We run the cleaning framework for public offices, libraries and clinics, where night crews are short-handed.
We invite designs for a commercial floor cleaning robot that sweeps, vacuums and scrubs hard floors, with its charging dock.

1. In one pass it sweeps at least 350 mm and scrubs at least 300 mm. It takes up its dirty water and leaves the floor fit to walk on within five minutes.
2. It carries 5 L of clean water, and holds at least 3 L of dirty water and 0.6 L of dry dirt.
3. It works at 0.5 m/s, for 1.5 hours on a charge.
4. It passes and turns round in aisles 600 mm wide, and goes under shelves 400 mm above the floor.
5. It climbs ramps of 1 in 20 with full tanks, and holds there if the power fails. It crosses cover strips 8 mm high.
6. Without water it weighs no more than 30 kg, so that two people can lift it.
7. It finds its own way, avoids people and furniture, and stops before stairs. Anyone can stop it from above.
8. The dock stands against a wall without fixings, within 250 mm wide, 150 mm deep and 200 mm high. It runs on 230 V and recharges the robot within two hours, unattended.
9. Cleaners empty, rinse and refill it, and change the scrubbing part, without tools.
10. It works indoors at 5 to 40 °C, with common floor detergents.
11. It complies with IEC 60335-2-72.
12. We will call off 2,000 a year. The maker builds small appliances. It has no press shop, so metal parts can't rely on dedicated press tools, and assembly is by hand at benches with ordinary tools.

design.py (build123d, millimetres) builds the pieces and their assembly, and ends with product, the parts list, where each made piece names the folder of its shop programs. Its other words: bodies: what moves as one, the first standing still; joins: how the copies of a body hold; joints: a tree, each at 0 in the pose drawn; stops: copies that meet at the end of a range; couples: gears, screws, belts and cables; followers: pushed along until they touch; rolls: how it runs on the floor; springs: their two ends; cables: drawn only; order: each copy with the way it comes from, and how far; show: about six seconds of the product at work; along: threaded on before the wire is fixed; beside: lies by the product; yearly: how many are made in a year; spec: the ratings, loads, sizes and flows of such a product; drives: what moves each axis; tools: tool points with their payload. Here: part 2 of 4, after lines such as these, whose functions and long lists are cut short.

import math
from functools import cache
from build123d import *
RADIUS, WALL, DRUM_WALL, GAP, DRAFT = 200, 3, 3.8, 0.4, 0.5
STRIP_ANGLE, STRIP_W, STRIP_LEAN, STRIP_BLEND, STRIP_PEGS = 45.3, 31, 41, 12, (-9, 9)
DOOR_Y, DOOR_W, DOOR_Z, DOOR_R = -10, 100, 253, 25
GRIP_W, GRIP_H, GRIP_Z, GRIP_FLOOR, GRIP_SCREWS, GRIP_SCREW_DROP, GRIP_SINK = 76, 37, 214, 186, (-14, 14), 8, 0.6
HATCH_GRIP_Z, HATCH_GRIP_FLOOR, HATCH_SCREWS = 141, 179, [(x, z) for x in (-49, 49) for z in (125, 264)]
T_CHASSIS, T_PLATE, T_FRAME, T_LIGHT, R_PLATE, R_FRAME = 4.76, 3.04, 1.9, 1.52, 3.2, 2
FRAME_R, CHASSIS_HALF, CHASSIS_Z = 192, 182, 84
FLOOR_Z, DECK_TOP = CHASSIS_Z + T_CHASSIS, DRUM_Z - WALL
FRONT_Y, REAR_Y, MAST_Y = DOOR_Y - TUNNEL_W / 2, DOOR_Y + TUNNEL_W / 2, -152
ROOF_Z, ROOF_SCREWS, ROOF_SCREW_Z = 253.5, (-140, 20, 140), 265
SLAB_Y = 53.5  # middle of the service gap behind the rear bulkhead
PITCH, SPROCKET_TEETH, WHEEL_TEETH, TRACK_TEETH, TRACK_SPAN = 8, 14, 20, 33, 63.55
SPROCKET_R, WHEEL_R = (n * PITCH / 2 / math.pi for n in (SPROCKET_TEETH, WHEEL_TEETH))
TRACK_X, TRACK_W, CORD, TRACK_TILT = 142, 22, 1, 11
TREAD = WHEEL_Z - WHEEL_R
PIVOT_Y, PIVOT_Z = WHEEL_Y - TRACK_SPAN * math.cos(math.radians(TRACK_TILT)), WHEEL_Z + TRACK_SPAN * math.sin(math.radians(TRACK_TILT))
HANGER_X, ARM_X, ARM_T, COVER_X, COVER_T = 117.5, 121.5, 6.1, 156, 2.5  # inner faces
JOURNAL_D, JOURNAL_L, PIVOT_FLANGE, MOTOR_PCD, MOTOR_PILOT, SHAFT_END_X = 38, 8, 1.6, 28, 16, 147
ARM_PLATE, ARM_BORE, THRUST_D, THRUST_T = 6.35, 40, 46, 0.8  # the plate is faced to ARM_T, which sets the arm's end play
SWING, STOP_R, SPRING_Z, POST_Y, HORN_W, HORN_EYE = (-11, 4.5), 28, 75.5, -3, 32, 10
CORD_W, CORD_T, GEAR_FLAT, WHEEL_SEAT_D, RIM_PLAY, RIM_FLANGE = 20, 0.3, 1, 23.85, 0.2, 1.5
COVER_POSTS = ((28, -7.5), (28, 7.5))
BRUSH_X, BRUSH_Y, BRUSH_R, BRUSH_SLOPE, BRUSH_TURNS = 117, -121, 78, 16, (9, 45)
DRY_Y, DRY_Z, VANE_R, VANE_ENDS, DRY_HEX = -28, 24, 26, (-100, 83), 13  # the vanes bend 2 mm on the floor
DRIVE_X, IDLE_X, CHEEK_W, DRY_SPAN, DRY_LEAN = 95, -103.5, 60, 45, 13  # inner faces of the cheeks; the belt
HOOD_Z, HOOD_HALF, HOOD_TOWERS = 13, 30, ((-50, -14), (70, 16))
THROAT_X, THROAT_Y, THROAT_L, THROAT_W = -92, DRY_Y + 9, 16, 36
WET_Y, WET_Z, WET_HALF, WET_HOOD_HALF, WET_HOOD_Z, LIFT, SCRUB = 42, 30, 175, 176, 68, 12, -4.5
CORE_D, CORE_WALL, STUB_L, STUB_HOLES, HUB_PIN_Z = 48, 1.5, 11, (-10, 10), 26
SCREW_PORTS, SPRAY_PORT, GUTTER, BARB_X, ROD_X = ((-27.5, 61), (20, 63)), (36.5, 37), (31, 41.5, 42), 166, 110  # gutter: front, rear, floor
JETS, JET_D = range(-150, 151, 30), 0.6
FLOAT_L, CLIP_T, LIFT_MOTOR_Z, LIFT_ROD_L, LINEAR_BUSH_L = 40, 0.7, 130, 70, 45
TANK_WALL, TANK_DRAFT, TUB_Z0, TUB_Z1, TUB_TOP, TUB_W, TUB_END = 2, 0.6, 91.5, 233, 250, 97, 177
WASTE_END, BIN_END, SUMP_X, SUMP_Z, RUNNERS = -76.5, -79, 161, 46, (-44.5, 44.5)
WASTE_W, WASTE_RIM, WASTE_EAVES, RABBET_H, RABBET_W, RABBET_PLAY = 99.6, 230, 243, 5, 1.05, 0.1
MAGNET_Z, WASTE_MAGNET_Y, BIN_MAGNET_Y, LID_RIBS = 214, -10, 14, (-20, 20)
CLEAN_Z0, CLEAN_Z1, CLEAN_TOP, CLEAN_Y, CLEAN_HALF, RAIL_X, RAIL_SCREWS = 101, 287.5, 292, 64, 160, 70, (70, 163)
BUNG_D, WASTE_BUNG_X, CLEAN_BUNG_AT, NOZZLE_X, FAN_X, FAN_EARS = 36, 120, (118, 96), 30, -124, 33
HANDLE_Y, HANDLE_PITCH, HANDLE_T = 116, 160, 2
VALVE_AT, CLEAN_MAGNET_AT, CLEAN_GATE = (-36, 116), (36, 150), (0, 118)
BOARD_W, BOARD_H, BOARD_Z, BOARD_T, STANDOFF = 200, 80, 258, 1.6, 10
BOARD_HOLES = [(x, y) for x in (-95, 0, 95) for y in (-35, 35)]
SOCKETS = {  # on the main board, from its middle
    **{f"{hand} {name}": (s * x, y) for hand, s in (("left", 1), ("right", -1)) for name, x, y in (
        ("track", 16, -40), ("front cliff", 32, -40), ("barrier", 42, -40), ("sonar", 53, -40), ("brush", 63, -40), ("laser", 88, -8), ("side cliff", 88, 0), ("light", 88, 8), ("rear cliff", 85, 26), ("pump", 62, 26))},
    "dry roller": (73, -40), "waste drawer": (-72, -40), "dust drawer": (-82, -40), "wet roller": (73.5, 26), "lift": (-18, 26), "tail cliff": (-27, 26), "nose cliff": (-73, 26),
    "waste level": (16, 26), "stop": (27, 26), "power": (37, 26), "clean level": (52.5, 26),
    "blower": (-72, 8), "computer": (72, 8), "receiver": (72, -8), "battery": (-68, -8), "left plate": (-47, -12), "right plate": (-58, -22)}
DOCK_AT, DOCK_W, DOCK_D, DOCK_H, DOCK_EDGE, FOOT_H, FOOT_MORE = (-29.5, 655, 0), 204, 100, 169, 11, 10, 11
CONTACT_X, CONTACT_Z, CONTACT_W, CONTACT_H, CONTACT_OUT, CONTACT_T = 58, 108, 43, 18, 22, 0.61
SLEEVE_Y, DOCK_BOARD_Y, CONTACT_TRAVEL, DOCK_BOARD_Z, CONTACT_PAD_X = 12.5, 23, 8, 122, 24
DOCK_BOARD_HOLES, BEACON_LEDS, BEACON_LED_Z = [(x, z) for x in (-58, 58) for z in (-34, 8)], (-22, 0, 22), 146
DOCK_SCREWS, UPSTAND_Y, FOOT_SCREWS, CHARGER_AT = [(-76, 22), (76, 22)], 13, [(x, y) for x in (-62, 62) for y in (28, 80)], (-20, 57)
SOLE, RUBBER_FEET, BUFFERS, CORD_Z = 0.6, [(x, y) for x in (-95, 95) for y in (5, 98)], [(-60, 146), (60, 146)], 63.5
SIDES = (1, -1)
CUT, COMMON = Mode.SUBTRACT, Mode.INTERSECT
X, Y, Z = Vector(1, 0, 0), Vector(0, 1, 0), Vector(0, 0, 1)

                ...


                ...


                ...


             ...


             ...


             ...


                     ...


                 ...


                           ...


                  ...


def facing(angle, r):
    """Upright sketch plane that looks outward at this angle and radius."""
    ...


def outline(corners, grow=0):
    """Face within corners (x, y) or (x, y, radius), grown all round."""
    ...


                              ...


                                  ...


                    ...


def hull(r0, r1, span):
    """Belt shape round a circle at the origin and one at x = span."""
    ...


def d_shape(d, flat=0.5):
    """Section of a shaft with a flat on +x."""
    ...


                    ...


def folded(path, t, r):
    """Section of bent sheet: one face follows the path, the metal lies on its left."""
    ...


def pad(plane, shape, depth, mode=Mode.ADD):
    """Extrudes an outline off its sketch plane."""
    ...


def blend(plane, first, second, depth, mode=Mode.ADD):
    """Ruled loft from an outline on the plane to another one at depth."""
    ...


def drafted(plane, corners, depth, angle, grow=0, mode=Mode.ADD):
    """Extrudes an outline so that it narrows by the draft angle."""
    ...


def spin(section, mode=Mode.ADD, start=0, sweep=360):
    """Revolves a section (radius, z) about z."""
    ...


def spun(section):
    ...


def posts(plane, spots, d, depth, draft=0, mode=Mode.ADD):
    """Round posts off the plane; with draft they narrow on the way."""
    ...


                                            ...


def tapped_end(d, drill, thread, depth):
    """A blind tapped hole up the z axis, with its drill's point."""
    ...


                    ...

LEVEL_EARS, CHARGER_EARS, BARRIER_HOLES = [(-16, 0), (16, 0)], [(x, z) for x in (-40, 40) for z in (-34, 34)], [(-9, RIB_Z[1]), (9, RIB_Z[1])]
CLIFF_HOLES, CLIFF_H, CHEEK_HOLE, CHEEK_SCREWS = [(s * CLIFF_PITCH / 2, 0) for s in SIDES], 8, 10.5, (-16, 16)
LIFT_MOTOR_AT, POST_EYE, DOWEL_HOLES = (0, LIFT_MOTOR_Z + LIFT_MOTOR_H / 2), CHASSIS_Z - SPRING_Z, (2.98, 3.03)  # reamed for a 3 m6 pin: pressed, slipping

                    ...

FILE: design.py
def along_track(x, y): return (x * cos(TRACK_TILT) + y * sin(TRACK_TILT), y * cos(TRACK_TILT) - x * sin(TRACK_TILT))


@cache
def make_swing_arm():
    top, eye = CHASSIS_Z - PIVOT_Z - 3, SPRING_Z - PIVOT_Z
    with BuildPart() as arm:
        pad(Plane.XY, hull(ARM_BORE / 2 + 3.5, WHEEL_R + 0.5, TRACK_SPAN).rotate(Axis.Z, -TRACK_TILT), ARM_T)
        pad(Plane.XY, [(-HORN_W / 2, 10), (HORN_W / 2, 10), (HORN_W / 2, top, 4), (-HORN_W / 2, top - 2, 6)], ARM_T)
        holes(Plane.XY, [(0, 0)], ARM_BORE, ARM_T)
        pad(Plane.XY, outline(centred(9.2, 6.6, 3.2, TRACK_SPAN - 0.5)).rotate(Axis.Z, -TRACK_TILT), ARM_T, CUT)  # the axle slides back to tension the track
        holes(Plane.XY, [along_track(*p) for p in COVER_POSTS], 3, ARM_T)  # M3
        holes(Plane.XY, [(HORN_EYE, eye)], 4, ARM_T)  # M4, for the spring's post
        with BuildSketch():  # the stop screw's head runs in this slot
            SlotArc(Edge.make_circle(STOP_R, start_angle=90 - SWING[1] + 0.3, end_angle=90 - SWING[0] - 0.3), 8.8)
        extrude(amount=ARM_T, mode=CUT)
    return arm.part


@cache
def make_pivot_bush():
    """One in each face of the arm: they run dry on the ring, and their flanges take the track's tilt. Slit, so that only the wall sets the play."""
    with BuildPart() as bush:
        spin([(JOURNAL_D / 2 + 0.06, -THRUST_T), (THRUST_D / 2, -THRUST_T), (THRUST_D / 2, 0), (ARM_BORE / 2 - 0.02, 0), (ARM_BORE / 2 - 0.02, 2.7), (ARM_BORE / 2 - 0.3, 3), (JOURNAL_D / 2 + 0.06, 3)])
        pad(at_z(3), box(-THRUST_D, 0, -0.75, 0.75), -3 - THRUST_T, CUT)
    return bush.part


RING_H, RING_BORE, RING_CBORE = JOURNAL_L + PIVOT_FLANGE, 10, 3.3
RING_PROFILE = [(MOTOR_PILOT / 2, -0.8), (MOTOR_PILOT / 2, 0), (JOURNAL_D / 2 - 0.3, 0), (JOURNAL_D / 2, 0.3), (JOURNAL_D / 2, JOURNAL_L), (THRUST_D / 2, JOURNAL_L), (THRUST_D / 2, RING_H)]


@cache
def make_pivot_ring():
    with BuildPart() as ring:
        spin([(RING_BORE / 2, -0.8), *RING_PROFILE, (RING_BORE / 2, RING_H)])
        holes(Plane.XY, motor_screws(), 3.4, RING_H)
        holes(at_z(RING_H), motor_screws(), 6, -RING_CBORE)
    return ring.part


AXLE_COLLAR = TRACK_X - TRACK_W / 2 - ARM_X - ARM_T
AXLE_GROOVE, AXLE_L, AXLE_THREAD = box(4.5, 8, AXLE_COLLAR + TRACK_W, AXLE_COLLAR + TRACK_W + 1.3), AXLE_COLLAR + TRACK_W + 2.6, (6, 5, 12, 15)  # groove for a DIN 6799 clip
AXLE_PROFILE = [(5.6, AXLE_L), (6, AXLE_L - 0.4), (6, AXLE_COLLAR), (7.5, AXLE_COLLAR), (7.5, 0)]  # seat of two 6901 bearings


@cache
def make_track_axle():
    with BuildPart() as axle:
        spin([(0, AXLE_L), *AXLE_PROFILE, (0, 0)])
        spin(AXLE_GROOVE, CUT)
        tapped_end(*AXLE_THREAD)
    return axle.part


def add_toothed_rim(r, teeth, first, side, hollow):
    """A rim for the track's half-round teeth, with a flange on one side; hollow is the flange's inner radius."""
    foot, wide = at_z(side * (TRACK_W / 2 + RIM_PLAY)), TRACK_W + RIM_PLAY
    posts(foot, [(0, 0)], 2 * (r - CORD), -side * wide, DRAFT)
    holes(foot, [polar(r - CORD, 90 + first + 360 * k / teeth) for k in range(teeth)], 4.4, -side * wide, -DRAFT)
    posts(foot, [(0, 0)], 2 * r + RIM_FLANGE, side * RIM_FLANGE)
    holes(at_z(side * TRACK_W / 2), [(0, 0)], 2 * hollow, side * (RIM_PLAY + RIM_FLANGE))


def ring_pocket(r0, r1, z0, z1):
    """Section of a cored-out ring from the web at z0 to the face at z1."""
    return [(r0 + 0.2, z0), (r1 - 0.2, z0), (r1, z1), (r0, z1)]


@cache
def make_sprocket():
    half, end = TRACK_W / 2, SHAFT_END_X - TRACK_X
    with BuildPart() as wheel:
        add_toothed_rim(SPROCKET_R, SPROCKET_TEETH, 0, 1, 12)
        for way in SIDES:
            spin(ring_pocket(7.2, 12, way * 1.5, way * half), CUT)
        blend(at_z(-half), d_shape(8.3, GEAR_FLAT), d_shape(8.02, GEAR_FLAT), half + end, CUT)
        holes(at_z(half), [(0, 0)], 10, end + 2 - half, 1)
        holes(at_z(end), [(0, 0)], 4.5, 2)
    return wheel.part


@cache
def make_track_wheel(seat=WHEEL_SEAT_D):
    half = TRACK_W / 2
    with BuildPart() as wheel:
        add_toothed_rim(WHEEL_R, WHEEL_TEETH, 180 / WHEEL_TEETH, -1, 19.6)
        for way in SIDES:
            spin(ring_pocket(14.8, 19.6, way * 1.5, way * half), CUT)
            holes(at_z(way * half), [(0, 0)], seat, -way * 6)  # bored seats of two 6901 bearings
            holes(Plane.XY, [(0, 0)], 21.4, way * 6, -1)
    return wheel.part


def track_frames(first):
    """A plane at each pitch of the track, from the sprocket's nose on: x along it, y outward."""
    nose = math.acos((WHEEL_R - SPROCKET_R) / TRACK_SPAN)
    run, frames = TRACK_SPAN * math.sin(nose), []
    for k in range(TRACK_TEETH):
        s = (k + first) * PITCH
        hand, s = (1, s) if s <= TRACK_TEETH * PITCH / 2 else (-1, TRACK_TEETH * PITCH - s)
        past = s - nose * SPROCKET_R
        turn = s / SPROCKET_R if past < 0 else nose if past < run else nose + (past - run) / WHEEL_R
        out, ahead = Vector(-math.cos(turn), hand * math.sin(turn)), Vector(math.sin(turn), hand * math.cos(turn))
        at = out * SPROCKET_R + ahead * max(past, 0) if past < run else X * TRACK_SPAN + out * WHEEL_R
        frames.append(Plane(at - Z * TRACK_W / 2, out.cross(Z), Z))
    return frames


def belt_band(r0, r1, span, t, z, w):
    """A closed band about the pitch line of two wheels."""
    with BuildPart() as band:
        pad(at_z(z), hull(r0 + t / 2, r1 + t / 2, span), w)
        pad(at_z(z), hull(r0 - t / 2, r1 - t / 2, span), w, CUT)
    return band.part


@cache
def make_track_cord(): return belt_band(SPROCKET_R, WHEEL_R, TRACK_SPAN, CORD_T, -TRACK_W / 2, CORD_W)  # stands on the mould's floor


@cache
def make_track():
    """It runs between the wheel's inner flange and the sprocket's outer one."""
    side = at_z(-TRACK_W / 2)
    with BuildPart() as track:
        pad(side, hull(SPROCKET_R + TREAD, WHEEL_R + TREAD, TRACK_SPAN), TRACK_W)
        pad(side, hull(SPROCKET_R - CORD, WHEEL_R - CORD, TRACK_SPAN), TRACK_W, CUT)
        add([Solid.make_cylinder(2, TRACK_W, Plane(f.from_local_coords((0, -CORD)), f.x_dir, Z)) for f in track_frames(0)])
        add([Solid.extrude(f * outline(mirrored([(1, TREAD - 2), (1.7, TREAD + 0.5)])), Z * TRACK_W) for f in track_frames(0)], mode=CUT)
        add(make_track_cord(), mode=CUT)
    return track.part


@cache
def make_track_cover():
    reach = COVER_X - ARM_X - ARM_T
    with BuildPart() as cover:
        pad(Plane.XY, hull(SPROCKET_R + 1.5, WHEEL_R + 1.5, TRACK_SPAN), COVER_T)
        fillet(cover.edges().group_by(Axis.Z)[-1], 1.5)
        posts(Plane.XY, COVER_POSTS, 11.4, -reach, 1)  # screw wells
        holes(at_z(2 - reach), COVER_POSTS, 6.6, reach + COVER_T, -1)
        holes(at_z(-reach), COVER_POSTS, 3.4, 2)
    return cover.part


POST_L, POST_BORE, HOOK_R = POST_EYE + 3.5, 4.3, 3.75
POST_PROFILE, POST_GROOVE = [(4.5, POST_L), (5, POST_L - 0.5), (5, 0)], box(HOOK_R, 6, POST_EYE - 1.5, POST_EYE + 1.5)


@cache
def make_spring_post():
    with BuildPart() as post:
        spin([(POST_BORE / 2, POST_L), *POST_PROFILE, (POST_BORE / 2, 0)])
        spin(POST_GROOVE, CUT)
    return post.part


# ======== Side brushes and dry head
HUB_TOP, SLEEVE_R, TUFT_D, TUFT_ROOT = 25.5, 32, 3.5, 18


def tuft_z(r): return TUFT_D / 2 * cos(BRUSH_SLOPE) + (BRUSH_R - r) * tan(BRUSH_SLOPE)


def tuft_frames():
    """A plane at the root of each tuft, looking along it."""
    return [Plane((TUFT_ROOT * cos(a), TUFT_ROOT * sin(a), tuft_z(TUFT_ROOT)), z_dir=(cos(BRUSH_SLOPE) * cos(a), cos(BRUSH_SLOPE) * sin(a), -sin(BRUSH_SLOPE))) for a in (0, 120, 240)]


@cache
def brush_hub_blank():
    sleeve = [(9, tuft_z(9) - 3), (SLEEVE_R, tuft_z(SLEEVE_R) - 3), (SLEEVE_R, tuft_z(SLEEVE_R) + 3), (9, tuft_z(9) + 3)]
    with BuildPart() as hub:
        spin(sleeve)
        pad(Plane.XY, [(x * cos(a) - y * sin(a), x * sin(a) + y * cos(a)) for a in (0, 120, 240) for x, y in ((40, -3), (40, 3), (3 * tan(30), 3))], HUB_TOP, COMMON)
        spin([(0, 15.5), (12.3, 15.5, 3), (12.5, tuft_z(12.5)), (12.3, HUB_TOP), (0, HUB_TOP)])
        spin(ring_pocket(6, 9.8, 20, HUB_TOP), CUT)
        blend(at_z(HUB_TOP), d_shape(6.15), d_shape(6.02), -6, CUT)
        holes(at_z(15.5), [(0, 0)], 7, 2, 1)
        holes(at_z(15.5), [(0, 0)], 3.4, 5)
    return hub.part


@cache
def make_brush_hub():
    with BuildPart() as hub:
        add(brush_hub_blank())
        for frame in tuft_frames():
            holes(frame, [(0, 0)], TUFT_D, 20)
    return hub.part


# The dry head lies about the roller's axis in y. The roller throws its dirt up the rear wall into a duct, which runs the whole width and rises toward the throat.
HOOD_WALL, HOOD_ENDS, DUCT_Y, DUCT_Z = 2, (IDLE_X + 0.3, DRIVE_X - 0.3), 7, (80, 60)  # the duct's front, and its top at the throat and at the far end
CAP_HALF, CAP_TOP, CAP_BARB, BARB_ROOM = 14, 20, (-4, 0.95), 0.25  # the barb's height and reach, and its room over the cheek's ledge
DRY_MOTOR_AT, BELT_WAY = (-DRY_SPAN * sin(DRY_LEAN), DRY_Z + DRY_SPAN * cos(DRY_LEAN)), Vector(0, -sin(DRY_LEAN), cos(DRY_LEAN))


def along_belt(spots): return [(v * cos(DRY_LEAN) - u * sin(DRY_LEAN), DRY_Z + u * cos(DRY_LEAN) + v * sin(DRY_LEAN)) for u, v in spots]
def hood_half(z): return HOOD_HALF - (z - HOOD_Z) * tan(0.6)


def dry_hood_body(inset):
    """Arch, duct and chimney; with an inset, the room in them."""
    top, mouth = DRY_Z + HOOD_HALF, THROAT_Y - DRY_Y
    with BuildPart() as body:
        pad(at_x(-120), outline([(-hood_half(0), 0), (hood_half(0), 0), (hood_half(top), top, 6), (-hood_half(top), top, 29)], -inset), 240)
        ducts = (outline([(DUCT_Y - 0.3, 45), (hood_half(45) - 0.05, 45), (hood_half(z) - 0.05, z, 3), (DUCT_Y, z, 3)], -inset) for z in DUCT_Z)
        blend(at_x(THROAT_X), *ducts, DRIVE_X - THROAT_X)
        neck, throat = (box(THROAT_X - THROAT_L / 2 - more, x, mouth - THROAT_W / 2 - front, hood_half(z) - 0.1, 4) for more, x, front, z in ((2.4, -66, 3, 45), (1.7, THROAT_X + THROAT_L / 2 + 1.7, 2.3, CHASSIS_Z - 2)))
        blend(at_z(45), outline(neck, -inset), outline(throat, -inset), CHASSIS_Z - 2 - 45)
        blend(at_z(CHASSIS_Z - 2), outline(throat, -inset), outline(throat, -inset - 0.1), FLOOR_Z - CHASSIS_Z + 2)
        (x0, x1), lean = HOOD_ENDS, (FLOOR_Z - HOOD_Z) * tan(0.55)
        pad(at_y(40), [(x0 + inset, HOOD_Z), (x1 - inset, HOOD_Z), (x1 - inset - lean, FLOOR_Z), (x0 + inset + lean, FLOOR_Z)], 80, COMMON)
    return body.part


@cache
def make_dry_hood():
    with BuildPart() as hood:
        add(dry_hood_body(0))
        posts(at_z(DRY_Z + 20), HOOD_TOWERS, 14, CHASSIS_Z - DRY_Z - 20, 4.5)
        add(dry_hood_body(HOOD_WALL), mode=CUT)
        holes(at_z(DRY_Z + 18), HOOD_TOWERS, 10.4, CHASSIS_Z - DRY_Z - 28, 5.5)
        holes(at_z(CHASSIS_Z), HOOD_TOWERS, 2.4, -11, 0.6)
        for x, half, top in ((IDLE_X - 1, CAP_HALF + 3, CAP_TOP + 3), (DRIVE_X - 5, CUP_R + 1, CUP_R + 1)):  # ways of the roller's cap and of its coupling
            pad(at_x(x), mirrored([(half + 0.5, 0), (half, DRY_Z + top, 3)]), 6, CUT)
    return hood.part


@cache
def make_dry_lip():
    """A rubber skirt round the hood: it brushes the floor behind the roller, and lets air and dirt in at the front."""
    (x0, x1), t = HOOD_ENDS, 1.5
    with BuildPart() as lip:
        pad(at_z(0.3), box(x0, x1, -HOOD_HALF - t, HOOD_HALF + t, 0.5), HOOD_Z + 6)
        pad(Plane.XY, box(x0 + t, x1 - t, -HOOD_HALF, HOOD_HALF), HOOD_Z, CUT)
        pad(at_z(HOOD_Z), centred(240, 2 * HOOD_HALF), 10, CUT)
        pad(at_y(-HOOD_HALF), box(-120, 120, 0, 4), 5, CUT)
        holes(Plane.XY, both([(BRUSH_X, BRUSH_Y - DRY_Y)]), 2 * BRUSH_R + 4, 9)  # the side brushes sweep in under its corners
        pad(at_x(x0), centred(1, 40), t, CUT)  # the slit opens when the roller is taken out
    return lip.part


DRY_MOTOR_HOLES, CASE_POSTS = [(0, -11), (0, 11)], [(14, 0), (30, 0)]
def dry_motor_screws(): return along_belt(around((DRY_SPAN, 0), DRY_MOTOR_HOLES))


def add_cheek():
    """A web at x = 0 with its flange toward +x."""
    pad(at_y(CHEEK_W / 2), folded([(17, CHASSIS_Z), (0, CHASSIS_Z), (0, 0)], T_PLATE, R_PLATE), CHEEK_W)
    pad(at_x(-5), mirrored([(CHEEK_W / 2, HOOD_Z, 8), (CHEEK_W / 2, 90)]), 40, COMMON)
    holes(at_z(CHASSIS_Z), [(CHEEK_HOLE, y) for y in CHEEK_SCREWS], 4, -T_PLATE)  # M4


@cache
def make_dry_cheek():
    with BuildPart() as cheek:
        add_cheek()
        holes(at_x(0), [(0, DRY_Z)], DRY_SEAT_D, T_PLATE)  # N7 seat of an F688 bearing
        holes(at_x(0), [DRY_MOTOR_AT], DRY_PILOT + 0.2, T_PLATE)
        holes(at_x(0), dry_motor_screws(), 3.4, T_PLATE)
        holes(at_x(0), along_belt(CASE_POSTS), 3, T_PLATE)  # M3
    return cheek.part


@cache
def make_idle_cheek():
    half, ledge = CAP_HALF + 0.15, DRY_Z + CAP_BARB[0] - BARB_ROOM
    with BuildPart() as cheek:
        add_cheek()
        pad(at_x(0), mirrored([(half + 3, HOOD_Z - 1), (half, HOOD_Z + 2), (half, ledge), (half + 1.5, ledge), (half + 1.5, ledge + 6), (half, ledge + 6), (half, DRY_Z + CAP_TOP, 1)]), T_PLATE, CUT)  # the roller's cap snaps in
    return cheek.part


DRY_SEAT_D, DRY_PILOT, VANE_HEX, SMALL_BEARING = 15.99, 12, DRY_HEX - 0.2, (13, 6, 5)  # a 686 bearing
CAP_FACE, CUP_R, CUP_FLOOR_X, DRY_SHOULDER = IDLE_X + 1.5, 10.5, DRIVE_X - 4.6, DRIVE_X - 1.1
PULLEY_X, PULLEY_W, CASE_BEARING_X = DRIVE_X + 5.5, 8.5, DRIVE_X + 14.3
DRY_ENDS, COUPLING_ENDS = (CAP_FACE - 5, CUP_FLOOR_X - 0.5), (VANE_ENDS[1] + 0.5, CASE_BEARING_X + SMALL_BEARING[2])
DRY_JOURNAL = [(2.7, DRY_ENDS[0]), (3.003, DRY_ENDS[0] + 0.3), (3.003, CAP_FACE), (4, CAP_FACE), (4, VANE_ENDS[0])]  # seat and shoulder of the cap's bearing
DRY_NOSE = [(6, DRY_ENDS[1]), (8, DRY_ENDS[1] - 2 * tan(30))]  # the chamfer finds the coupling


@cache
def make_roller_cap():
    """Holds the roller's idle bearing. Pinched at its two tabs, it drops out of the cheek with the roller."""
    (barb, reach), low, face = CAP_BARB, HOOD_Z - DRY_Z, at_z(-IDLE_X)
    arms = mirrored([(CAP_HALF - 2, CAP_TOP - 2.5), (CAP_HALF - 2, low), (CAP_HALF, low), (CAP_HALF, barb), (CAP_HALF + reach, barb), (CAP_HALF + reach, barb + 1), (CAP_HALF, barb + 4.5), (CAP_HALF, CAP_TOP, 1.5)])
    with BuildPart() as cap:
        pad(face, mirrored([(9.5, 0), (9.5, CAP_TOP - 4), (CAP_HALF + 2.5, CAP_TOP - 4, 1), (CAP_HALF + 2.5, CAP_TOP + 2.5, 3)]), IDLE_X - CAP_FACE)
        posts(at_z(-CAP_FACE), [(0, 0)], 18, 7, 1)
        pad(face, arms, 3)
        for s in SIDES:
            drafted(face.offset(3), centred(2, 7, 0, s * (CAP_HALF - 1), low + 3.5), 7, 1)
        pad(face, box(-1, 1, 8, CAP_TOP - 2), 3)
        holes(at_z(-CAP_FACE), [(0, 0)], SMALL_BEARING[0] - 0.08, SMALL_BEARING[2])
        holes(at_z(-CAP_FACE), [(0, 0)], 10.6, SMALL_BEARING[2] + 0.6)
    return cap.part


@cache
def make_dry_coupling():
    """It stays in the head. Its flared socket lets the shaft's hexagon tilt out."""
    mouth, end = COUPLING_ENDS
    with BuildPart() as coupling:
        spin([(1.2, mouth), (CUP_R, mouth), (CUP_R - 0.5, DRY_SHOULDER - 1.5), (5.3, DRY_SHOULDER - 1.5), (5, DRY_SHOULDER), (4.02, DRY_SHOULDER), (4.02, DRY_SHOULDER + 4.5), (3.7, PULLEY_X), (3.07, PULLEY_X), (2.99, CASE_BEARING_X), (2.99, end - 0.4), (2.6, end), (0.9, end)])
        blend(at_z(PULLEY_X), box(2.55, 4, -4, 4), box(2.42, 4, -4, 4), end - PULLEY_X, CUT)  # flat for the pulley
        pad(at_z(CUP_FLOOR_X), hexagon(DRY_HEX + 0.3), -3, CUT)
        blend(at_z(CUP_FLOOR_X - 3), hexagon(DRY_HEX + 0.3), hexagon(DRY_HEX + 2), mouth - CUP_FLOOR_X + 3, CUT)
    return coupling.part


CASE_WALL, CASE_TOP = 1.7, CHASSIS_Z - T_PLATE - R_PLATE - 0.1


def case_body(inset):
    """The belt case about the roller's axis, x along the belt; with an inset, the room in it."""
    wide, deep = (DRY_Z - HOOD_Z - inset, 16 - inset), CASE_BEARING_X + SMALL_BEARING[2] + 0.5 + CASE_WALL - inset - DRIVE_X - T_PLATE
    with BuildPart() as body:
        blend(Plane.XY, hull(*wide, DRY_SPAN), hull(wide[0] - 0.2, wide[1] - 0.2, DRY_SPAN), deep)
    return body.part


@cache
def make_belt_case():
    """It shuts the belt in up to the cheek's flange, and holds the coupling's outer bearing."""
    seat, back = CASE_BEARING_X - DRIVE_X - T_PLATE, case_body(0).bounding_box().max.Z
    with BuildPart() as case:
        add(case_body(0) - case_body(CASE_WALL))
        pad(Plane.XY.rotated((0, 0, -DRY_LEAN)), box(CASE_TOP - DRY_Z, 90, -40, 40), 30, CUT)
        posts(at_z(seat), [(0, 0)], 16.4, back - seat - 1, -1)
        holes(at_z(seat), [(0, 0)], SMALL_BEARING[0] - 0.08, SMALL_BEARING[2])
        holes(at_z(seat), [(0, 0)], 10.6, SMALL_BEARING[2] + 0.5)
        posts(Plane.XY, CASE_POSTS, 9, back - 1, -1)
        holes(at_z(3), CASE_POSTS, 6.1, back, -1)
        holes(Plane.XY, CASE_POSTS, 3.2, 3)
    return case.part


@cache
def make_dry_shaft():
    with BuildPart() as shaft:
        pad(at_z(VANE_ENDS[0]), hexagon(DRY_HEX), DRY_ENDS[1] - VANE_ENDS[0])
        spin([(0, DRY_ENDS[0]), *DRY_JOURNAL, (0, VANE_ENDS[0])])
        spin([*DRY_NOSE, (DRY_NOSE[1][0], DRY_ENDS[1])], CUT)
    return shaft.part


def vane_section():
    """Six trailing rubber vanes round a sleeve."""
    vane = ((9.5, -12), (17, -2), (VANE_R, 13), (VANE_R, 16.5), (17, 5), (9.5, 6), (9.5, 27))
    return [(r * cos(a + turn), -r * sin(a + turn)) for turn in range(-15, 345, 60) for r, a in vane]


@cache
def make_dry_vanes():
    with BuildPart() as vanes:
        pad(at_z(VANE_ENDS[0]), vane_section(), VANE_ENDS[1] - VANE_ENDS[0])
        pad(at_z(VANE_ENDS[0]), hexagon(VANE_HEX), VANE_ENDS[1] - VANE_ENDS[0], CUT)
    return vanes.part

# ======== Wet head, about the roller's axis in y
# The roller's top runs rearward: it leaves the floor, the blade wrings it into the gutter, and the jets below the gutter wet it afresh.
BLADE_Z, BLADE_T, BLADE_PLAY, BLADE_Y0, BLADE_Y1 = 51, 1.21, 0.3, 18.5, 28.5
GUTTER_Y, GUTTER_LIP, WET_HOOD_BACK = (GUTTER[0] + GUTTER[1]) / 2, 53.7, GUTTER[1] + 2


def wet_hood_section():
    """Arch with a spine, the blade's slot, and the gutter over the spray channel. The front wall ends above the tracks."""
    (front, rear, floor), slot, top = GUTTER, BLADE_Z + BLADE_T + BLADE_PLAY, WET_HOOD_Z
    return [(-34.5, 52), (-32, 52), (-32, 55.5), (-29, 57), (-24, 57), (-22, 62), (-18, top - 2.5), (-2, top - 2.5), (2, 62.5), (13, 62), (16, 59), (24, 59), (27, top - 2.5), (rear, top - 2.5), (rear, floor), (front, floor),
            (front, GUTTER_LIP), (BLADE_Y1, GUTTER_LIP), (24.8, slot + 0.8), (24.8, slot), (BLADE_Y1, slot), (BLADE_Y1, BLADE_Z), (24.8, BLADE_Z), (24.8, 49.5), (28, 46), (29.5, 41), (31.3, 34), (33, 32),
            (WET_HOOD_BACK, 32), (WET_HOOD_BACK, top - 1), (WET_HOOD_BACK - 1, top), (-31.5, top), (-34.5, top - 3)]


def jet_frame(x):
    """A plane in the spray channel that looks at the roller's axis."""
    return Plane((x, *SPRAY_PORT), z_dir=(0, -SPRAY_PORT[0], WET_Z - SPRAY_PORT[1]))


def lift_screws(): return [(x, SLAB_Y - WET_Y) for x in (-ROD_X, 0, ROD_X)]


LIFT_SEAT_Z, SPRAY_X = WET_HOOD_Z - 3.3, -164


@cache
def make_wet_hood():
    top = at_z(WET_HOOD_Z)
    with BuildPart() as hood:
        pad(at_x(-WET_HOOD_HALF), wet_hood_section(), 2 * WET_HOOD_HALF)
        holes(at_x(-WET_HOOD_HALF), [SPRAY_PORT, *SCREW_PORTS], 3.3, 2 * WET_HOOD_HALF)
        for s in SIDES:
            holes(at_x(s * WET_HOOD_HALF), [SPRAY_PORT, *SCREW_PORTS], 4, -s * 9)  # M4; set screws with thread sealant plug the spray channel
        for x in JETS:
            holes(jet_frame(x), [(0, 0)], JET_D, 8)
        holes(at_y(WET_HOOD_BACK), [(SPRAY_X, SPRAY_PORT[1])], 4.5, WET_HOOD_BACK - SPRAY_PORT[0])
        holes(top, [(BARB_X, GUTTER_Y)], 4.5, -3)
        holes(top, lift_screws(), 4.5, -8)
        holes(at_z(LIFT_SEAT_Z), lift_screws(), 8.2, -5)
    return hood.part


@cache
def make_wet_blade():
    """Bonded in the hood's slot, so that it stays when the roller is out."""
    with BuildPart() as blade:
        pad(Plane.XY, box(-WET_HOOD_HALF + 0.1, WET_HOOD_HALF - 0.1, BLADE_Y0, BLADE_Y1 - 0.05, 1), BLADE_T)
    return blade.part


PLUG_T = 4


@cache
def make_gutter_plug():
    with BuildPart() as plug:
        pad(Plane.XY, outline(box(*GUTTER, GUTTER_LIP, 0.5), 0.3), PLUG_T)
    return plug.part


TRAY_WALL, TRAY_END, TRAY_RIM, TRAY_TAB_Z, PLATE_EDGE = 1.4, BARB_X - 10, GUTTER_LIP - 0.2, 23, GUTTER[0] - 1


def tray_plan(): return box(-WET_HOOD_HALF, TRAY_END, GUTTER[0] + 0.2, GUTTER[1] - 0.2)


@cache
def make_dirt_tray():
    """Lines the gutter and keeps hair and grit from the drain. Its thick end plugs the gutter, and it is drawn out by its tab."""
    rim, deep = at_z(TRAY_RIM), TRAY_RIM - GUTTER[2]
    with BuildPart() as tray:
        drafted(rim, tray_plan(), -deep, DRAFT)
        drafted(rim, box(-WET_HOOD_HALF, 5 - WET_HOOD_HALF, GUTTER[0] - 0.3, GUTTER[1] + 0.3), -deep - 0.2, DRAFT)
        drafted(rim, box(-WET_HOOD_HALF - 2, 0.3 - WET_HOOD_HALF, GUTTER[0], GUTTER[1] - 0.5), TRAY_TAB_Z - TRAY_RIM, DRAFT)
        pad(at_x(-WET_HOOD_HALF), box(20, 50, 0, GUTTER[2] - 0.2), 1, CUT)
        drafted(rim, tray_plan(), TRAY_WALL - deep, DRAFT, -TRAY_WALL, CUT)
        for y in (-2.2, 0, 2.2):  # a comb; if it clogs, the water runs over it
            drafted(rim, centred(6, 1.2, 0, TRAY_END, GUTTER_Y + y), 3 - deep, DRAFT, mode=CUT)
        drafted(rim, centred(6, 6.4, 0, TRAY_END, GUTTER_Y), -3, DRAFT, mode=CUT)
        drafted(rim, box(-3, 3, GUTTER[1] - 0.8, GUTTER[1] + 0.3), -5, DRAFT)  # a rib at the gate steadies it in the gutter
        x, y = -WET_HOOD_HALF, GUTTER[0] + 0.3  # a pawl snaps behind the end plate
        pad(rim, box(x + 0.1, x + 5, y, y + 1.2), 2.6)
        pad(rim.offset(0.4), [(x + 0.1, y), (x + 0.1, PLATE_EDGE), (x + 0.7, PLATE_EDGE - 0.6), (x + 1.2, PLATE_EDGE - 0.6), (x + 5, y)], 2.2)
    return tray.part


STIRRUP_BACK, STIRRUP_H = 10.5, FLOAT_L + CLIP_T + 2 * T_FRAME
CLIP_Z = WET_HOOD_Z + T_FRAME + FLOAT_L


@cache
def make_lift_stirrup():
    """The actuator's rod lifts the head by it, and presses the head down through the spring that stands in it."""
    with BuildPart() as stirrup:
        pad(at_y(8), folded([(-8, 0), (STIRRUP_BACK, 0), (STIRRUP_BACK, STIRRUP_H), (-8, STIRRUP_H)], T_FRAME, R_FRAME), 16)
        holes(Plane.XY, [(0, 0)], 5.4, T_FRAME)  # for an M4 clinch nut
        holes(at_z(STIRRUP_H), [(0, 0)], 8.5, -T_FRAME)
    return stirrup.part


def stub_screws(): return [(y, WET_Z) for y in STUB_HOLES]


@cache
def make_wet_end_plate():
    with BuildPart() as plate:
        pad(Plane.XY, [(-34.5, WET_HOOD_Z, 3), (-34.5, 36, 3), (-18, 31, 3), (-17, 17, 4), (22, 3, 14), (37, 14, 5), (37, 21.5, 2), (PLATE_EDGE, 21.5, 2), (PLATE_EDGE, WET_HOOD_Z, 3)], T_PLATE)
        holes(Plane.XY, SCREW_PORTS, 4.3, T_PLATE)
        holes(Plane.XY, stub_screws(), 3.4, T_PLATE)
        holes(Plane.XY, [(0, WET_Z)], STUB_BORE, T_PLATE)
    return plate.part


STUB_BORE, STUB_PROFILE = 9, [(14.6, 0), (15.005, 0.4), (15.005, STUB_L - 2), (16.5, STUB_L - 2), (16.5, STUB_L)]  # seat of a 6806 bearing


@cache
def make_wet_stub():
    with BuildPart() as stub:
        spin([(STUB_BORE / 2, 0), *STUB_PROFILE, (STUB_BORE / 2, STUB_L)])
        holes(Plane.XY, [(x, 0) for x in STUB_HOLES], 3.4, STUB_L)
        holes(Plane.XY, [(0, y) for y in STUB_HOLES], 3, STUB_L)  # M3
    return stub.part


CORE_BORE, END_L, END_BORE, END_FLANGE = CORE_D - 2 * CORE_WALL, 14, 40, 1.5
END_SPIGOT = [(22, END_L), (22.35, END_L - 0.4), (22.35, END_FLANGE), (23.8, END_FLANGE)]  # bonded in the tube
END_SEAT = [(21.5, 0), (21.02, 0.5), (21.02, 8.8)]  # a 6806 bearing slips in, so that the roller can be changed; the roller floats 1.6 mm endwise
WET_MOTOR_L = 100
WET_MOTOR_X = WET_HOOD_HALF - STUB_L - WET_MOTOR_L


def tube(outer, inner, z0, z1): return spun(box(inner / 2, outer / 2, z0, z1))


@cache
def make_wet_tube():
    with BuildPart() as core:
        add(tube(CORE_D, CORE_BORE, END_FLANGE - WET_HALF, WET_HALF - END_FLANGE))
        holes(at_x(-CORE_D / 2), [(0, WET_MOTOR_X - HUB_PIN_Z)], 4.1, CORE_D)  # for the pin that the hub drives
    return core.part


@cache
def make_wet_sleeve(): return tube(2 * WET_Z, CORE_D, -WET_HALF, WET_HALF)


@cache
def make_wet_bush():
    with BuildPart() as bush:
        spin([*END_SPIGOT, (END_SPIGOT[-1][0], 0), *END_SEAT, (END_BORE / 2, END_SEAT[-1][1]), (END_BORE / 2, END_L)])
    return bush.part


HUB_R, HUB_FOOT, WET_SHAFT_L, HUB_L = 18.5, 3, 18, 32


@cache
def make_wet_hub():
    """A dog on the motor's shaft, clear of the tube; the roller's pin finds one of its slots."""
    slot = mirrored([(2.1, HUB_PIN_Z - 3.5), (2.2, HUB_PIN_Z + 2), (7.5, HUB_L + 0.5)])
    with BuildPart() as hub:
        spin([(0, HUB_FOOT), (HUB_R, HUB_FOOT), (HUB_R - 0.4, HUB_L), (HUB_R - 2.7, HUB_L), (HUB_R - 3.1, HUB_FOOT + 3), (7.1, HUB_FOOT + 3), (6.8, WET_SHAFT_L + 2), (0, WET_SHAFT_L + 2)])
        blend(at_z(HUB_FOOT), d_shape(8.3, GEAR_FLAT), d_shape(8.02, GEAR_FLAT), WET_SHAFT_L - HUB_FOOT, CUT)
        holes(at_z(WET_SHAFT_L), [(0, 0)], 4.5, 2)
        for angle in (30, 90, 150):
            pad(facing(angle, -25), slot, 50, CUT)
    return hub.part


# ======== Tanks and bin
def waste_plan(): return box(WASTE_END, TUB_END, DOOR_Y - WASTE_W / 2, DOOR_Y + WASTE_W / 2, 10)
def bin_plan(): return box(-TUB_END, BIN_END, DOOR_Y - TUB_W / 2, DOOR_Y + TUB_W / 2, 8)
def clean_plan(): return mirrored([(CLEAN_HALF, CLEAN_Y, 25), (CLEAN_HALF, 98, 25), (124, 148, 150), (70, TUB_END, 60)])
def sump_plan(): return box(SUMP_X, TUB_END - 1.5, -28, 2, 5)
def chimney_plan(): return centred(THROAT_L, THROAT_W, 2, CHIMNEY_X, THROAT_Y)


CHIMNEY_X, CHIMNEY_Z = THROAT_X + 1.2, 192


def tub_body(plan, z0, z1, inset):
    """A tub's outside, or with an inset the room in it."""
    with BuildPart() as body:
        drafted(at_z(z1), plan, z0 + inset - z1, TANK_DRAFT, -inset)
    return body.part


def add_tub(plan, z0, z1, angle, spots):
    """A tub with the bosses that its face is screwed to."""
    seat = facing(angle, GRIP_FLOOR - 2.5)
    add(tub_body(plan, z0, z1, 0))
    posts(seat, spots, 6.6, -9, -1)
    add(tub_body(plan, z0, z1, TANK_WALL), mode=CUT)
    holes(seat, spots, 2.3, -8.1)


NICHE = 2.7  # a magnet stands 0.3 proud of its tub's rim


def niche_body(end, y, way, grow):
    """The channel in a side tub's inner end, at whose top the magnet is bonded; way points into the tub."""
    x = end + way * (NICHE + grow)
    with BuildPart() as body:
        drafted(at_z(MAGNET_Z + 6 + grow), centred(16, 11 + 2 * grow, 0, x - way * 8, y), TUB_Z0 - MAGNET_Z - 6 - grow, -DRAFT)
    return body.part


def add_niche(plan, end, y, way):
    add(niche_body(end, y, way, TANK_WALL) & tub_body(plan, TUB_Z0, TUB_Z1, 1))
    add(niche_body(end, y, way, 0), mode=CUT)


def add_runners(x0, x1):
    for y in RUNNERS:
        drafted(at_z(TUB_Z0 + 0.5), centred(x1 - x0 - 24, 1.8, 0, (x0 + x1) / 2, DOOR_Y + y), FLOOR_Z - TUB_Z0 - 0.5, 1)


def sump_body(inset):
    with BuildPart() as body:
        drafted(at_z(TUB_Z0 + 1 + inset), sump_plan(), SUMP_Z - TUB_Z0 - 1, TANK_DRAFT, -inset - 0.3)
    return body.part


@cache
def make_waste_tub():
    with BuildPart() as tub:
        add_tub(waste_plan(), TUB_Z0, TUB_Z1, 90, grip_screws(DOOR_Y))
        add_niche(waste_plan(), WASTE_END, WASTE_MAGNET_Y, 1)
        add(sump_body(0))  # the sump shows the level through the face's slot
        add(sump_body(TANK_WALL), mode=CUT)
        add_runners(WASTE_END, TUB_END)
        with BuildPart(mode=Mode.PRIVATE) as rabbet:  # for the lid's skirt
            pad(at_z(WASTE_RIM - RABBET_H), outline(waste_plan(), 1), TUB_TOP - WASTE_RIM)
            drafted(at_z(WASTE_RIM), waste_plan(), -RABBET_H, -DRAFT, -RABBET_W, CUT)
        add(rabbet.part, mode=CUT)
    return tub.part


def chimney_body(grow):
    with BuildPart() as body:
        drafted(at_z(TUB_Z0), chimney_plan(), CHIMNEY_Z - TUB_Z0, DRAFT, grow)
    return body.part


@cache
def make_dust_tub():
    with BuildPart() as tub:
        add_tub(bin_plan(), TUB_Z0, TUB_Z1, -90, grip_screws(-DOOR_Y))
        add_niche(bin_plan(), BIN_END, BIN_MAGNET_Y, -1)
        x0, x1, y0, y1 = CHIMNEY_X - THROAT_L / 2 - 2, BIN_END - 1.7, THROAT_Y - THROAT_W / 2 - 2, THROAT_Y + THROAT_W / 2 + 2
        lean = (CHIMNEY_Z - TUB_Z0) * tan(DRAFT)
        blend(at_z(TUB_Z0 + 1), box(x0, x1 - 0.6, y0, y1), box(x0 + lean, x1 + 0.4, y0 + lean, y1 - lean), CHIMNEY_Z - TUB_Z0 - 1)  # the chimney keeps the dust from falling back
        add(chimney_body(0), mode=CUT)
        add_runners(-TUB_END, BIN_END)
        pad(at_y(DOOR_Y + TUB_W / 2), [(BIN_END - 2.7, TUB_Z0), (BIN_END, TUB_Z0), (BIN_END, TUB_Z0 + 1.5)], TUB_W, CUT)  # rides up on the inlet gasket
    return tub.part


@cache
def make_clean_tub():
    front = at_y(CLEAN_Y - 2)
    with BuildPart() as tub:
        add(tub_body(clean_plan(), CLEAN_Z0, CLEAN_Z1, 0))
        posts(front, [VALVE_AT], 17, -5, -1)
        posts(at_y(REAR_Y + T_PLATE), [CLEAN_MAGNET_AT], 18.6, REAR_Y + T_PLATE - CLEAN_Y - 2.5, -1)
        add_tub(clean_plan(), CLEAN_Z0, CLEAN_Z1, 180, HATCH_SCREWS)
        holes(front, [VALVE_AT], 12, -8)
        holes(at_y(REAR_Y + T_PLATE), [CLEAN_MAGNET_AT], 15.05, -3)
        holes(at_y(REAR_Y + T_PLATE), [CLEAN_MAGNET_AT], 13.8, REAR_Y + T_PLATE - CLEAN_Y - 1, 1)
        posts(at_z(CLEAN_Z0 + 0.5), [CLEAN_GATE], 5, -3.5, 2)  # stub of the sprue
        for s in SIDES:  # pointed keels run in the rails
            drafted(at_z(CLEAN_Z0 + 0.5), around((s * RAIL_X, 0), mirrored([(0.5, 70), (1.7, 80), (1.7, 160)])), -3.5, 1)
    return tub.part


def lid_body(plan, z, top, inset):
    """A hipped lid's outside, or with an inset the room under it."""
    eaves = z + 2.5 + inset * 0.3
    with BuildPart() as body:
        drafted(at_z(z - 2 * inset), plan, eaves - z + 2 * inset, 1, -1.8 * inset)
        narrow = 1.8 * inset + (eaves - z + 2 * inset) * tan(1)
        if top - inset - eaves > 0:
            blend(at_z(eaves), outline(plan, -narrow), outline(plan, -narrow - 0.9 * (top - inset - eaves)), top - inset - eaves)
    return body.part


def add_lid(plan, z, top):
    add(lid_body(plan, z, top, 0))
    drafted(at_z(z), plan, -3, 1, -TANK_WALL - 0.1)  # a lip finds the tub's rim
    add(lid_body(plan, z, top, TANK_WALL), mode=CUT)


FUNNEL_H, LID_GATE, LID_RIB_Z = 14, (58, DOOR_Y), ROOF_Z - 0.6
SEAL_Z, SEAL_INSET = WASTE_RIM - 6, 4.8  # the lip's face, from the tub's outside
SKIRT_H = RABBET_H - 0.2


def waste_dome(inset):
    """The waste lid's outside, as full as the door's round corners allow, or with an inset the room under it."""
    sections = ((WASTE_RIM, 1.1 * inset), (WASTE_EAVES - 0.6 * inset, 5.2 + 0.85 * inset), (TUB_TOP - inset, 14 + 0.35 * inset))
    with BuildPart() as body:
        loft([at_z(z) * outline(waste_plan(), -narrow) for z, narrow in sections], ruled=True)
    return body.part


@cache
def make_waste_lid():
    """Its seal holds it on. The tank is poured out at the bung; then the lid lifts off for cleaning."""
    nozzle = at_z(TUB_TOP).shift_origin((NOZZLE_X, DOOR_Y, TUB_TOP))
    with BuildPart() as lid:
        add(waste_dome(0))
        add(waste_dome(TANK_WALL), mode=CUT)
        drafted(at_z(WASTE_RIM), waste_plan(), -SKIRT_H, -DRAFT)  # the skirt holds the tub's rim against the water and on the seal
        drafted(at_z(WASTE_RIM), waste_plan(), -SKIRT_H, -DRAFT, RABBET_PLAY - RABBET_W, CUT)
        with BuildPart(mode=Mode.PRIVATE) as lip:
            drafted(at_z(SEAL_Z), waste_plan(), TUB_TOP - SEAL_Z, -DRAFT, -SEAL_INSET - 0.05)
            drafted(at_z(SEAL_Z), waste_plan(), TUB_TOP - SEAL_Z, DRAFT, -SEAL_INSET - 1.6, CUT)
        add(lip.part & (waste_dome(1) + tub_body(waste_plan(), TUB_Z0, WASTE_RIM, 1)))
        for y in LID_RIBS:  # they run under the roof, and keep the tank from tipping into the nozzle
            pad(at_y(DOOR_Y + y + 0.8), [(-56, TUB_TOP - 1), (-56, TUB_TOP), (-46, LID_RIB_Z), (80, LID_RIB_Z), (90, TUB_TOP), (90, TUB_TOP - 1)], 1.6)
        posts(at_z(LID_RIB_Z), [LID_GATE], 4, TUB_TOP - 0.5 - LID_RIB_Z, -2)  # stub of the sprue
        holes(at_z(TUB_TOP), [(WASTE_BUNG_X, DOOR_Y)], BUNG_D, -TANK_WALL)
        posts(nozzle, [(0, 0)], 28, -FUNNEL_H, 32)  # a funnel takes the nozzle's drip, and keeps the water from slopping out
        holes(nozzle, [(0, 0)], 23.5, -FUNNEL_H, 32)
    return lid.part


@cache
def make_waste_seal():
    with BuildPart() as seal:
        pad(at_z(SEAL_Z), outline(waste_plan(), 1 - SEAL_INSET), 5)
        pad(at_z(SEAL_Z + 2), outline(waste_plan(), 0.4 - TANK_WALL), 0.8)  # the fin is bent 0.4 mm by the tub's wall
        pad(at_z(SEAL_Z), outline(waste_plan(), 0.03 - SEAL_INSET), 5, CUT)
    return seal.part


FILTER_W, FILTER_H, FILTER_X = 56, 12, (BIN_END - TUB_END) / 2


@cache
def make_dust_lid():
    seat = centred(FILTER_W, FILTER_W, 3, FILTER_X, DOOR_Y)
    with BuildPart() as lid:
        add_lid(bin_plan(), TUB_Z1, TUB_TOP)
        drafted(at_z(TUB_TOP - 1), seat, -FILTER_H - 1, 1, 1.7)
        drafted(at_z(TUB_TOP - TANK_WALL), seat, -FILTER_H, -DRAFT, -0.1, CUT)
        holes(at_z(TUB_TOP), [(FAN_X, DOOR_Y)], 40, -TANK_WALL)
    return lid.part


def handle_screws(): return both([(HANDLE_PITCH / 2, HANDLE_Y)])


@cache
def make_clean_lid():
    with BuildPart() as lid:
        add_lid(clean_plan(), CLEAN_Z1, CLEAN_TOP)
        holes(at_z(CLEAN_TOP), [CLEAN_BUNG_AT], BUNG_D, -TANK_WALL)
        posts(at_z(CLEAN_TOP - 1), handle_screws(), 6.6, -8.5, 1)
        holes(at_z(CLEAN_TOP), handle_screws(), 2.3, -8.2)
    return lid.part


@cache
def make_bung():
    r = BUNG_D / 2
    with BuildPart() as bung:
        spin([(0.75, -7), (r - 1, -7), (r + 1, -3), (r + 0.3, -2), (r + 0.3, 0), (r + 4, 0), (r + 4, 1.5), (r - 2, 1.5), (r - 2.5, -5.2), (0.75, -5.2)])  # the middle hole is the vent
        pad(Plane.XY, box(r, r + 16, -7, 7, 5), 1.5)  # pull tab
    return bung.part


@cache
def make_inlet_gasket():
    with BuildPart() as gasket:
        pad(Plane.XY, centred(THROAT_L + 12, THROAT_W + 12, 4), 4)
        pad(Plane.XY, centred(THROAT_L, THROAT_W, 2), 4, CUT)
    return gasket.part


@cache
def make_outlet_gasket(): return tube(58, 42, -5, 0)


@cache
def make_blower_pad():
    with BuildPart() as mat:
        pad(Plane.XY, centred(2 * FAN_EARS + 12, 2 * FAN_EARS + 12, 6), 2)
        holes(Plane.XY, [(0, 0)], 42, 2)
        holes(Plane.XY, square(FAN_EARS), 3.5, 2)
    return mat.part


# ======== Dock
DOCK_WALL, DOCK_BACK, RUBBER_FOOT = 3, DOCK_D - T_LIGHT, (12, 6)


def dock_body(inset):
    """The housing's outside, or with an inset the room in it; open at the back."""
    lean = DOCK_D * tan(0.6)
    front = mirrored([(DOCK_W / 2 - lean, -20), (DOCK_W / 2 - lean, DOCK_H - lean, DOCK_EDGE + 1)])
    with BuildPart() as body:
        drafted(at_y(inset), front, inset - DOCK_D, -0.6, -inset)
        fillet([e for e in body.edges().group_by(Axis.Y)[0] if e.center().Z > 0], DOCK_EDGE - inset)
    return body.part


def dock_rear():
    """What lies behind the housing, seen from the side: its top rounds off toward the wall."""
    return [(DOCK_D, -30), (DOCK_D + 30, -30), (DOCK_D + 30, DOCK_H + 30), (DOCK_D - DOCK_EDGE, DOCK_H + 30), (DOCK_D - DOCK_EDGE, DOCK_H + 0.3), (DOCK_D, DOCK_H + 0.3, 9)]


def dock_window_outline(grow):
    with BuildPart() as shape:
        drafted(at_y(-2), box(-40, 40, 130, 200, 10), -24, 1, grow)
    return shape.part


def contact_spots(): return both([(CONTACT_X, CONTACT_Z)])
def dock_board_screws(): return around((0, DOCK_BOARD_Z), DOCK_BOARD_HOLES)
def contact_slot(x): return centred(CONTACT_W + 1, CONTACT_H + 2, 2, x, CONTACT_Z)


@cache
def make_dock_housing():
    inner = at_y(DOCK_WALL - 1)
    with BuildPart() as housing:
        add(dock_body(0))
        add(dock_body(DOCK_WALL), mode=CUT)
        pad(at_x(-110), [(-5, FOOT_H + 1), (DOCK_D, FOOT_H), (DOCK_D, -30), (-5, -30)], 220, CUT)
        pad(at_x(-130), dock_rear(), 260, CUT)
        add(dock_window_outline(0.2) - dock_body(1.5), mode=CUT)
        holes(at_y(0), [(x, BEACON_LED_Z) for x in BEACON_LEDS], 10, -DOCK_WALL)
        for x, z in contact_spots():  # sleeves of the contacts
            drafted(inner, contact_slot(x), DOCK_WALL - 1 - SLEEVE_Y, 1, 2.2)
            drafted(at_y(0), contact_slot(x), -SLEEVE_Y, DRAFT, 0.11, CUT)
        posts(inner, dock_board_screws(), 6.2, DOCK_WALL - 1 - DOCK_BOARD_Y, DRAFT)  # bosses
        holes(at_y(DOCK_BOARD_Y), dock_board_screws(), 2.4, 13, 0.6)
        posts(inner, DOCK_SCREWS, 6.4, DOCK_WALL - 1 - UPSTAND_Y, DRAFT)
        holes(at_y(UPSTAND_Y), DOCK_SCREWS, 2.4, 10, 0.6)
        pad(at_x(90), [(82, CORD_Z - 5.2, 3), (110, CORD_Z - 5.7), (110, CORD_Z + 5.7), (82, CORD_Z + 5.2, 3)], 20, CUT)  # notch for the mains cord
    return housing.part


@cache
def make_dock_window():
    with BuildPart() as pane:
        add((dock_window_outline(0) & dock_body(0)) - dock_body(1.5))
    return pane.part


@cache
def make_dock_foot():
    plan = box(-DOCK_W / 2 - FOOT_MORE, DOCK_W / 2 + FOOT_MORE, -FOOT_MORE, DOCK_D + FOOT_MORE, 14)
    with BuildPart() as foot:
        drafted(at_z(SOLE), plan, FOOT_H - SOLE, 3)
        fillet(foot.edges().group_by(Axis.Z)[-1], 6)
        blend(Plane.XY, outline(plan, -3), outline(plan, -5.5), FOOT_H - 3, CUT)
        posts(at_z(FOOT_H - 2), FOOT_SCREWS, 6.6, SOLE + 2 - FOOT_H, 1)
        posts(at_z(FOOT_H - 2), RUBBER_FEET, 13, RUBBER_FOOT[1] + 2 - FOOT_H)
        holes(at_z(FOOT_H), FOOT_SCREWS, 2.3, -8.6)
    return foot.part


def charger_screws(): return around(CHARGER_AT, CHARGER_EARS)


@cache
def make_dock_back():
    half, back = DOCK_W / 2 - DOCK_WALL - 1.5, at_y(DOCK_D)
    with BuildPart() as plate:
        pad(at_x(-half), folded([(UPSTAND_Y, 29), (UPSTAND_Y, FOOT_H), (DOCK_D, FOOT_H), (DOCK_D, DOCK_H - DOCK_WALL - 0.5)], T_LIGHT, R_FRAME), 2 * half)
        pad(back, [(-half, 0), (half, 0), (half, DOCK_H - DOCK_WALL - 0.5, 10), (-half, DOCK_H - DOCK_WALL - 0.5, 10)], DOCK_D, COMMON)
        holes(at_z(FOOT_H), FOOT_SCREWS, 3.4, T_LIGHT)
        holes(at_y(UPSTAND_Y), DOCK_SCREWS, 3.4, -T_LIGHT)
        holes(back, DOCK_SCREWS, 7, T_LIGHT)  # for the screwdriver
        holes(back, charger_screws(), 3.4, T_LIGHT)
        pad(back, centred(82, 44, 3, half, CORD_Z), T_LIGHT, CUT)  # way of the mains plug, the fingers and the cooling air
        for x in range(-70, 71, 10):  # vents
            pad(back, centred(4, 32, 1.99, x, 118), T_LIGHT, CUT)
    return plate.part


NOSE_R, NOSE_LEG, SPRING_SEAT_Y = 19, 6, CONTACT_T + 2.6 - CONTACT_OUT  # the round nose meets the robot's slanted plate near its middle


@cache
def make_dock_contact():
    x = CONTACT_W / 2
    with BuildPart() as bow:
        pad(at_z(-CONTACT_H / 2), folded([(-x, NOSE_LEG), (-x, -CONTACT_OUT), (x, -CONTACT_OUT), (x, NOSE_LEG)], CONTACT_T, NOSE_R), CONTACT_H)
    return bow.part


def slider_body(inset):
    x, nose, half = CONTACT_W / 2 - CONTACT_T - inset, CONTACT_T - CONTACT_OUT + inset, CONTACT_H / 2 - inset
    with BuildPart() as body:
        pad(at_z(-12), [(-x, SLEEVE_Y + 2.5), (-x + 0.3, nose, NOSE_R - inset), (x - 0.3, nose, NOSE_R - inset), (x, SLEEVE_Y + 2.5)], 24)
        pad(at_x(-30), [(-CONTACT_OUT, -half - 0.3), (20, -half - 0.7), (20, half + 0.7), (-CONTACT_OUT, half + 0.3)], 60, COMMON)
    return body.part


@cache
def make_contact_slider():
    with BuildPart() as slider:
        add(slider_body(0))
        pad(at_y(SLEEVE_Y), centred(CONTACT_W + 5, CONTACT_H + 6, 2), -2.5)
        add(slider_body(2), mode=CUT)
        posts(at_y(SPRING_SEAT_Y), [(0, 0)], 11, 1.2, -DRAFT)
        posts(at_y(2 - CONTACT_OUT), [(0, 0)], 7.6, -CONTACT_OUT - 7, DRAFT)  # the spring's mandrel, with the lead's way in it
        holes(at_y(9), [(0, 0)], 4, CONTACT_OUT + 10, DRAFT)
    return slider.part


# ======== Circuit boards
def circuit_board(w, h, *drilled):
    with BuildPart() as board:
        pad(Plane.XY, centred(w, h, BOARD_R), BOARD_T)
        for spots, d in drilled:
            holes(Plane.XY, spots, d, BOARD_T)
    return board.part


LIGHT_BOARD, DOCK_BOARD, BOARD_R, DOCK_LEAD_Y = (36, 16), (140, 80), 2, CONTACT_Z - DOCK_BOARD_Z
HEAVY_PINS = [(-3.6, 0), (3.6, 0)]  # an XT60 plug, or a pair of 2.5 mm2 leads


@cache
def make_main_board(): return circuit_board(BOARD_W, BOARD_H, (BOARD_HOLES, 3.2), (around(SOCKETS["battery"], HEAVY_PINS), 4.5))


@cache
def make_light_board(): return circuit_board(*LIGHT_BOARD, ([(x, 0) for x in STRIP_PEGS], 2.4))


@cache
def make_dock_board():
    leads = around((0, DOCK_LEAD_Y), HEAVY_PINS + both([(CONTACT_PAD_X, 0)]))
    return circuit_board(*DOCK_BOARD, (DOCK_BOARD_HOLES, 3.2), (both([(CONTACT_X, DOCK_LEAD_Y)]), 4.3), (leads, 3))


# ======== Standard parts
BUTTON_HEADS, CAP_HEADS = {3: (5.7, 1.65, 2), 4: (7.6, 2.2, 2.5), 6: (10.5, 3.3, 4)}, {3: (5.5, 2.5), 5: (8.5, 4)}


@cache
def make_button_screw(d, length):
    across, high, key = BUTTON_HEADS[d]
    with BuildPart() as screw:
        spin([(0, -length), (0.39 * d, -length), (d / 2, 0.12 * d - length), (d / 2, 0), (across / 2, 0), (across / 2, 0.15 * high), (0.45 * across, 0.4 * high), (0.4 * d + 0.1, high), (0, high)])
        pad(at_z(high), hexagon(key), -0.6 * high, CUT)
    return screw.part


@cache
def make_cap_screw(d, length):
    across, key = CAP_HEADS[d]
    with BuildPart() as screw:
        spin([(0, -length), (0.38 * d, -length), (d / 2, 0.12 * d - length), (d / 2, 0), (across / 2, 0), (across / 2, 0.9 * d), (across / 2 - 0.08 * d, d), (0, d)])
        pad(at_z(d), hexagon(key), -0.55 * d, CUT)
    return screw.part


@cache
def make_tapping_screw(d, length):
    with BuildPart() as screw:
        spin([(0, -length), (0.1 * d, -length), (d / 2, 0.8 * d - length), (d / 2, 0), (0.95 * d, 0), (0.95 * d, 0.48 * d), (0.62 * d, 0.83 * d), (0, 0.83 * d)])
        for w, h in ((d, 0.22 * d), (0.22 * d, d)):
            pad(at_z(d), centred(w, h), -0.6 * d, CUT)
    return screw.part


@cache
def make_set_screw(d, length):
    with BuildPart() as screw:
        spin([(0, -length), (0.39 * d, -length), (d / 2, 0.12 * d - length), (d / 2, 0), (0, 0)])
        pad(Plane.XY, hexagon(d / 2), -0.4 * d, CUT)
    return screw.part


@cache
def make_thumb_screw(): return spun([(0, -10), (1.5, -10), (2, -9.5), (2, 0), (7.6, 0), (8, 0.4), (8, 3.1), (7.6, 3.5), (0, 3.5)])


@cache
def make_rubber_foot(d, high): return spun([(0, -high), (0.42 * d, -high), (d / 2, 0), (0, 0)])


@cache
def make_dowel(d, length): return spun([(0, 0), (0.4 * d, 0), (d / 2, 0.1 * d), (d / 2, length - 0.1 * d), (0.4 * d, length), (0, length)])


@cache
def make_nut(d, flats, high):
    with BuildPart() as nut:
        pad(Plane.XY, hexagon(flats), high)
        holes(Plane.XY, [(0, 0)], d, high)
    return nut.part


@cache
def make_lock_nut():
    with BuildPart() as nut:
        pad(Plane.XY, hexagon(8), 4.7)
        posts(at_z(4.7), [(0, 0)], 7.5, 1.5, 20)
        holes(Plane.XY, [(0, 0)], 5, 6.2)
    return nut.part


@cache
def make_clinch_nut(d, shank, across, high): return spun([(d / 2, -0.9), (shank / 2, -0.9), (shank / 2, 0), (across / 2, 0), (across / 2, high), (d / 2, high)])


@cache
def make_grommet(hole, t):
    shape = centred(*hole)
    with BuildPart() as grommet:
        pad(Plane.XY, outline(shape, 2), 1.5)
        pad(Plane.XY, shape, -t)
        blend(at_z(-t), outline(shape, 0.4), outline(shape, -0.3), -1.2)
        pad(at_z(1.5), outline(shape, -1.2), -t - 3, CUT)
    return grommet.part


@cache
def make_ring(outer, inner, high): return tube(outer, inner, 0, high)
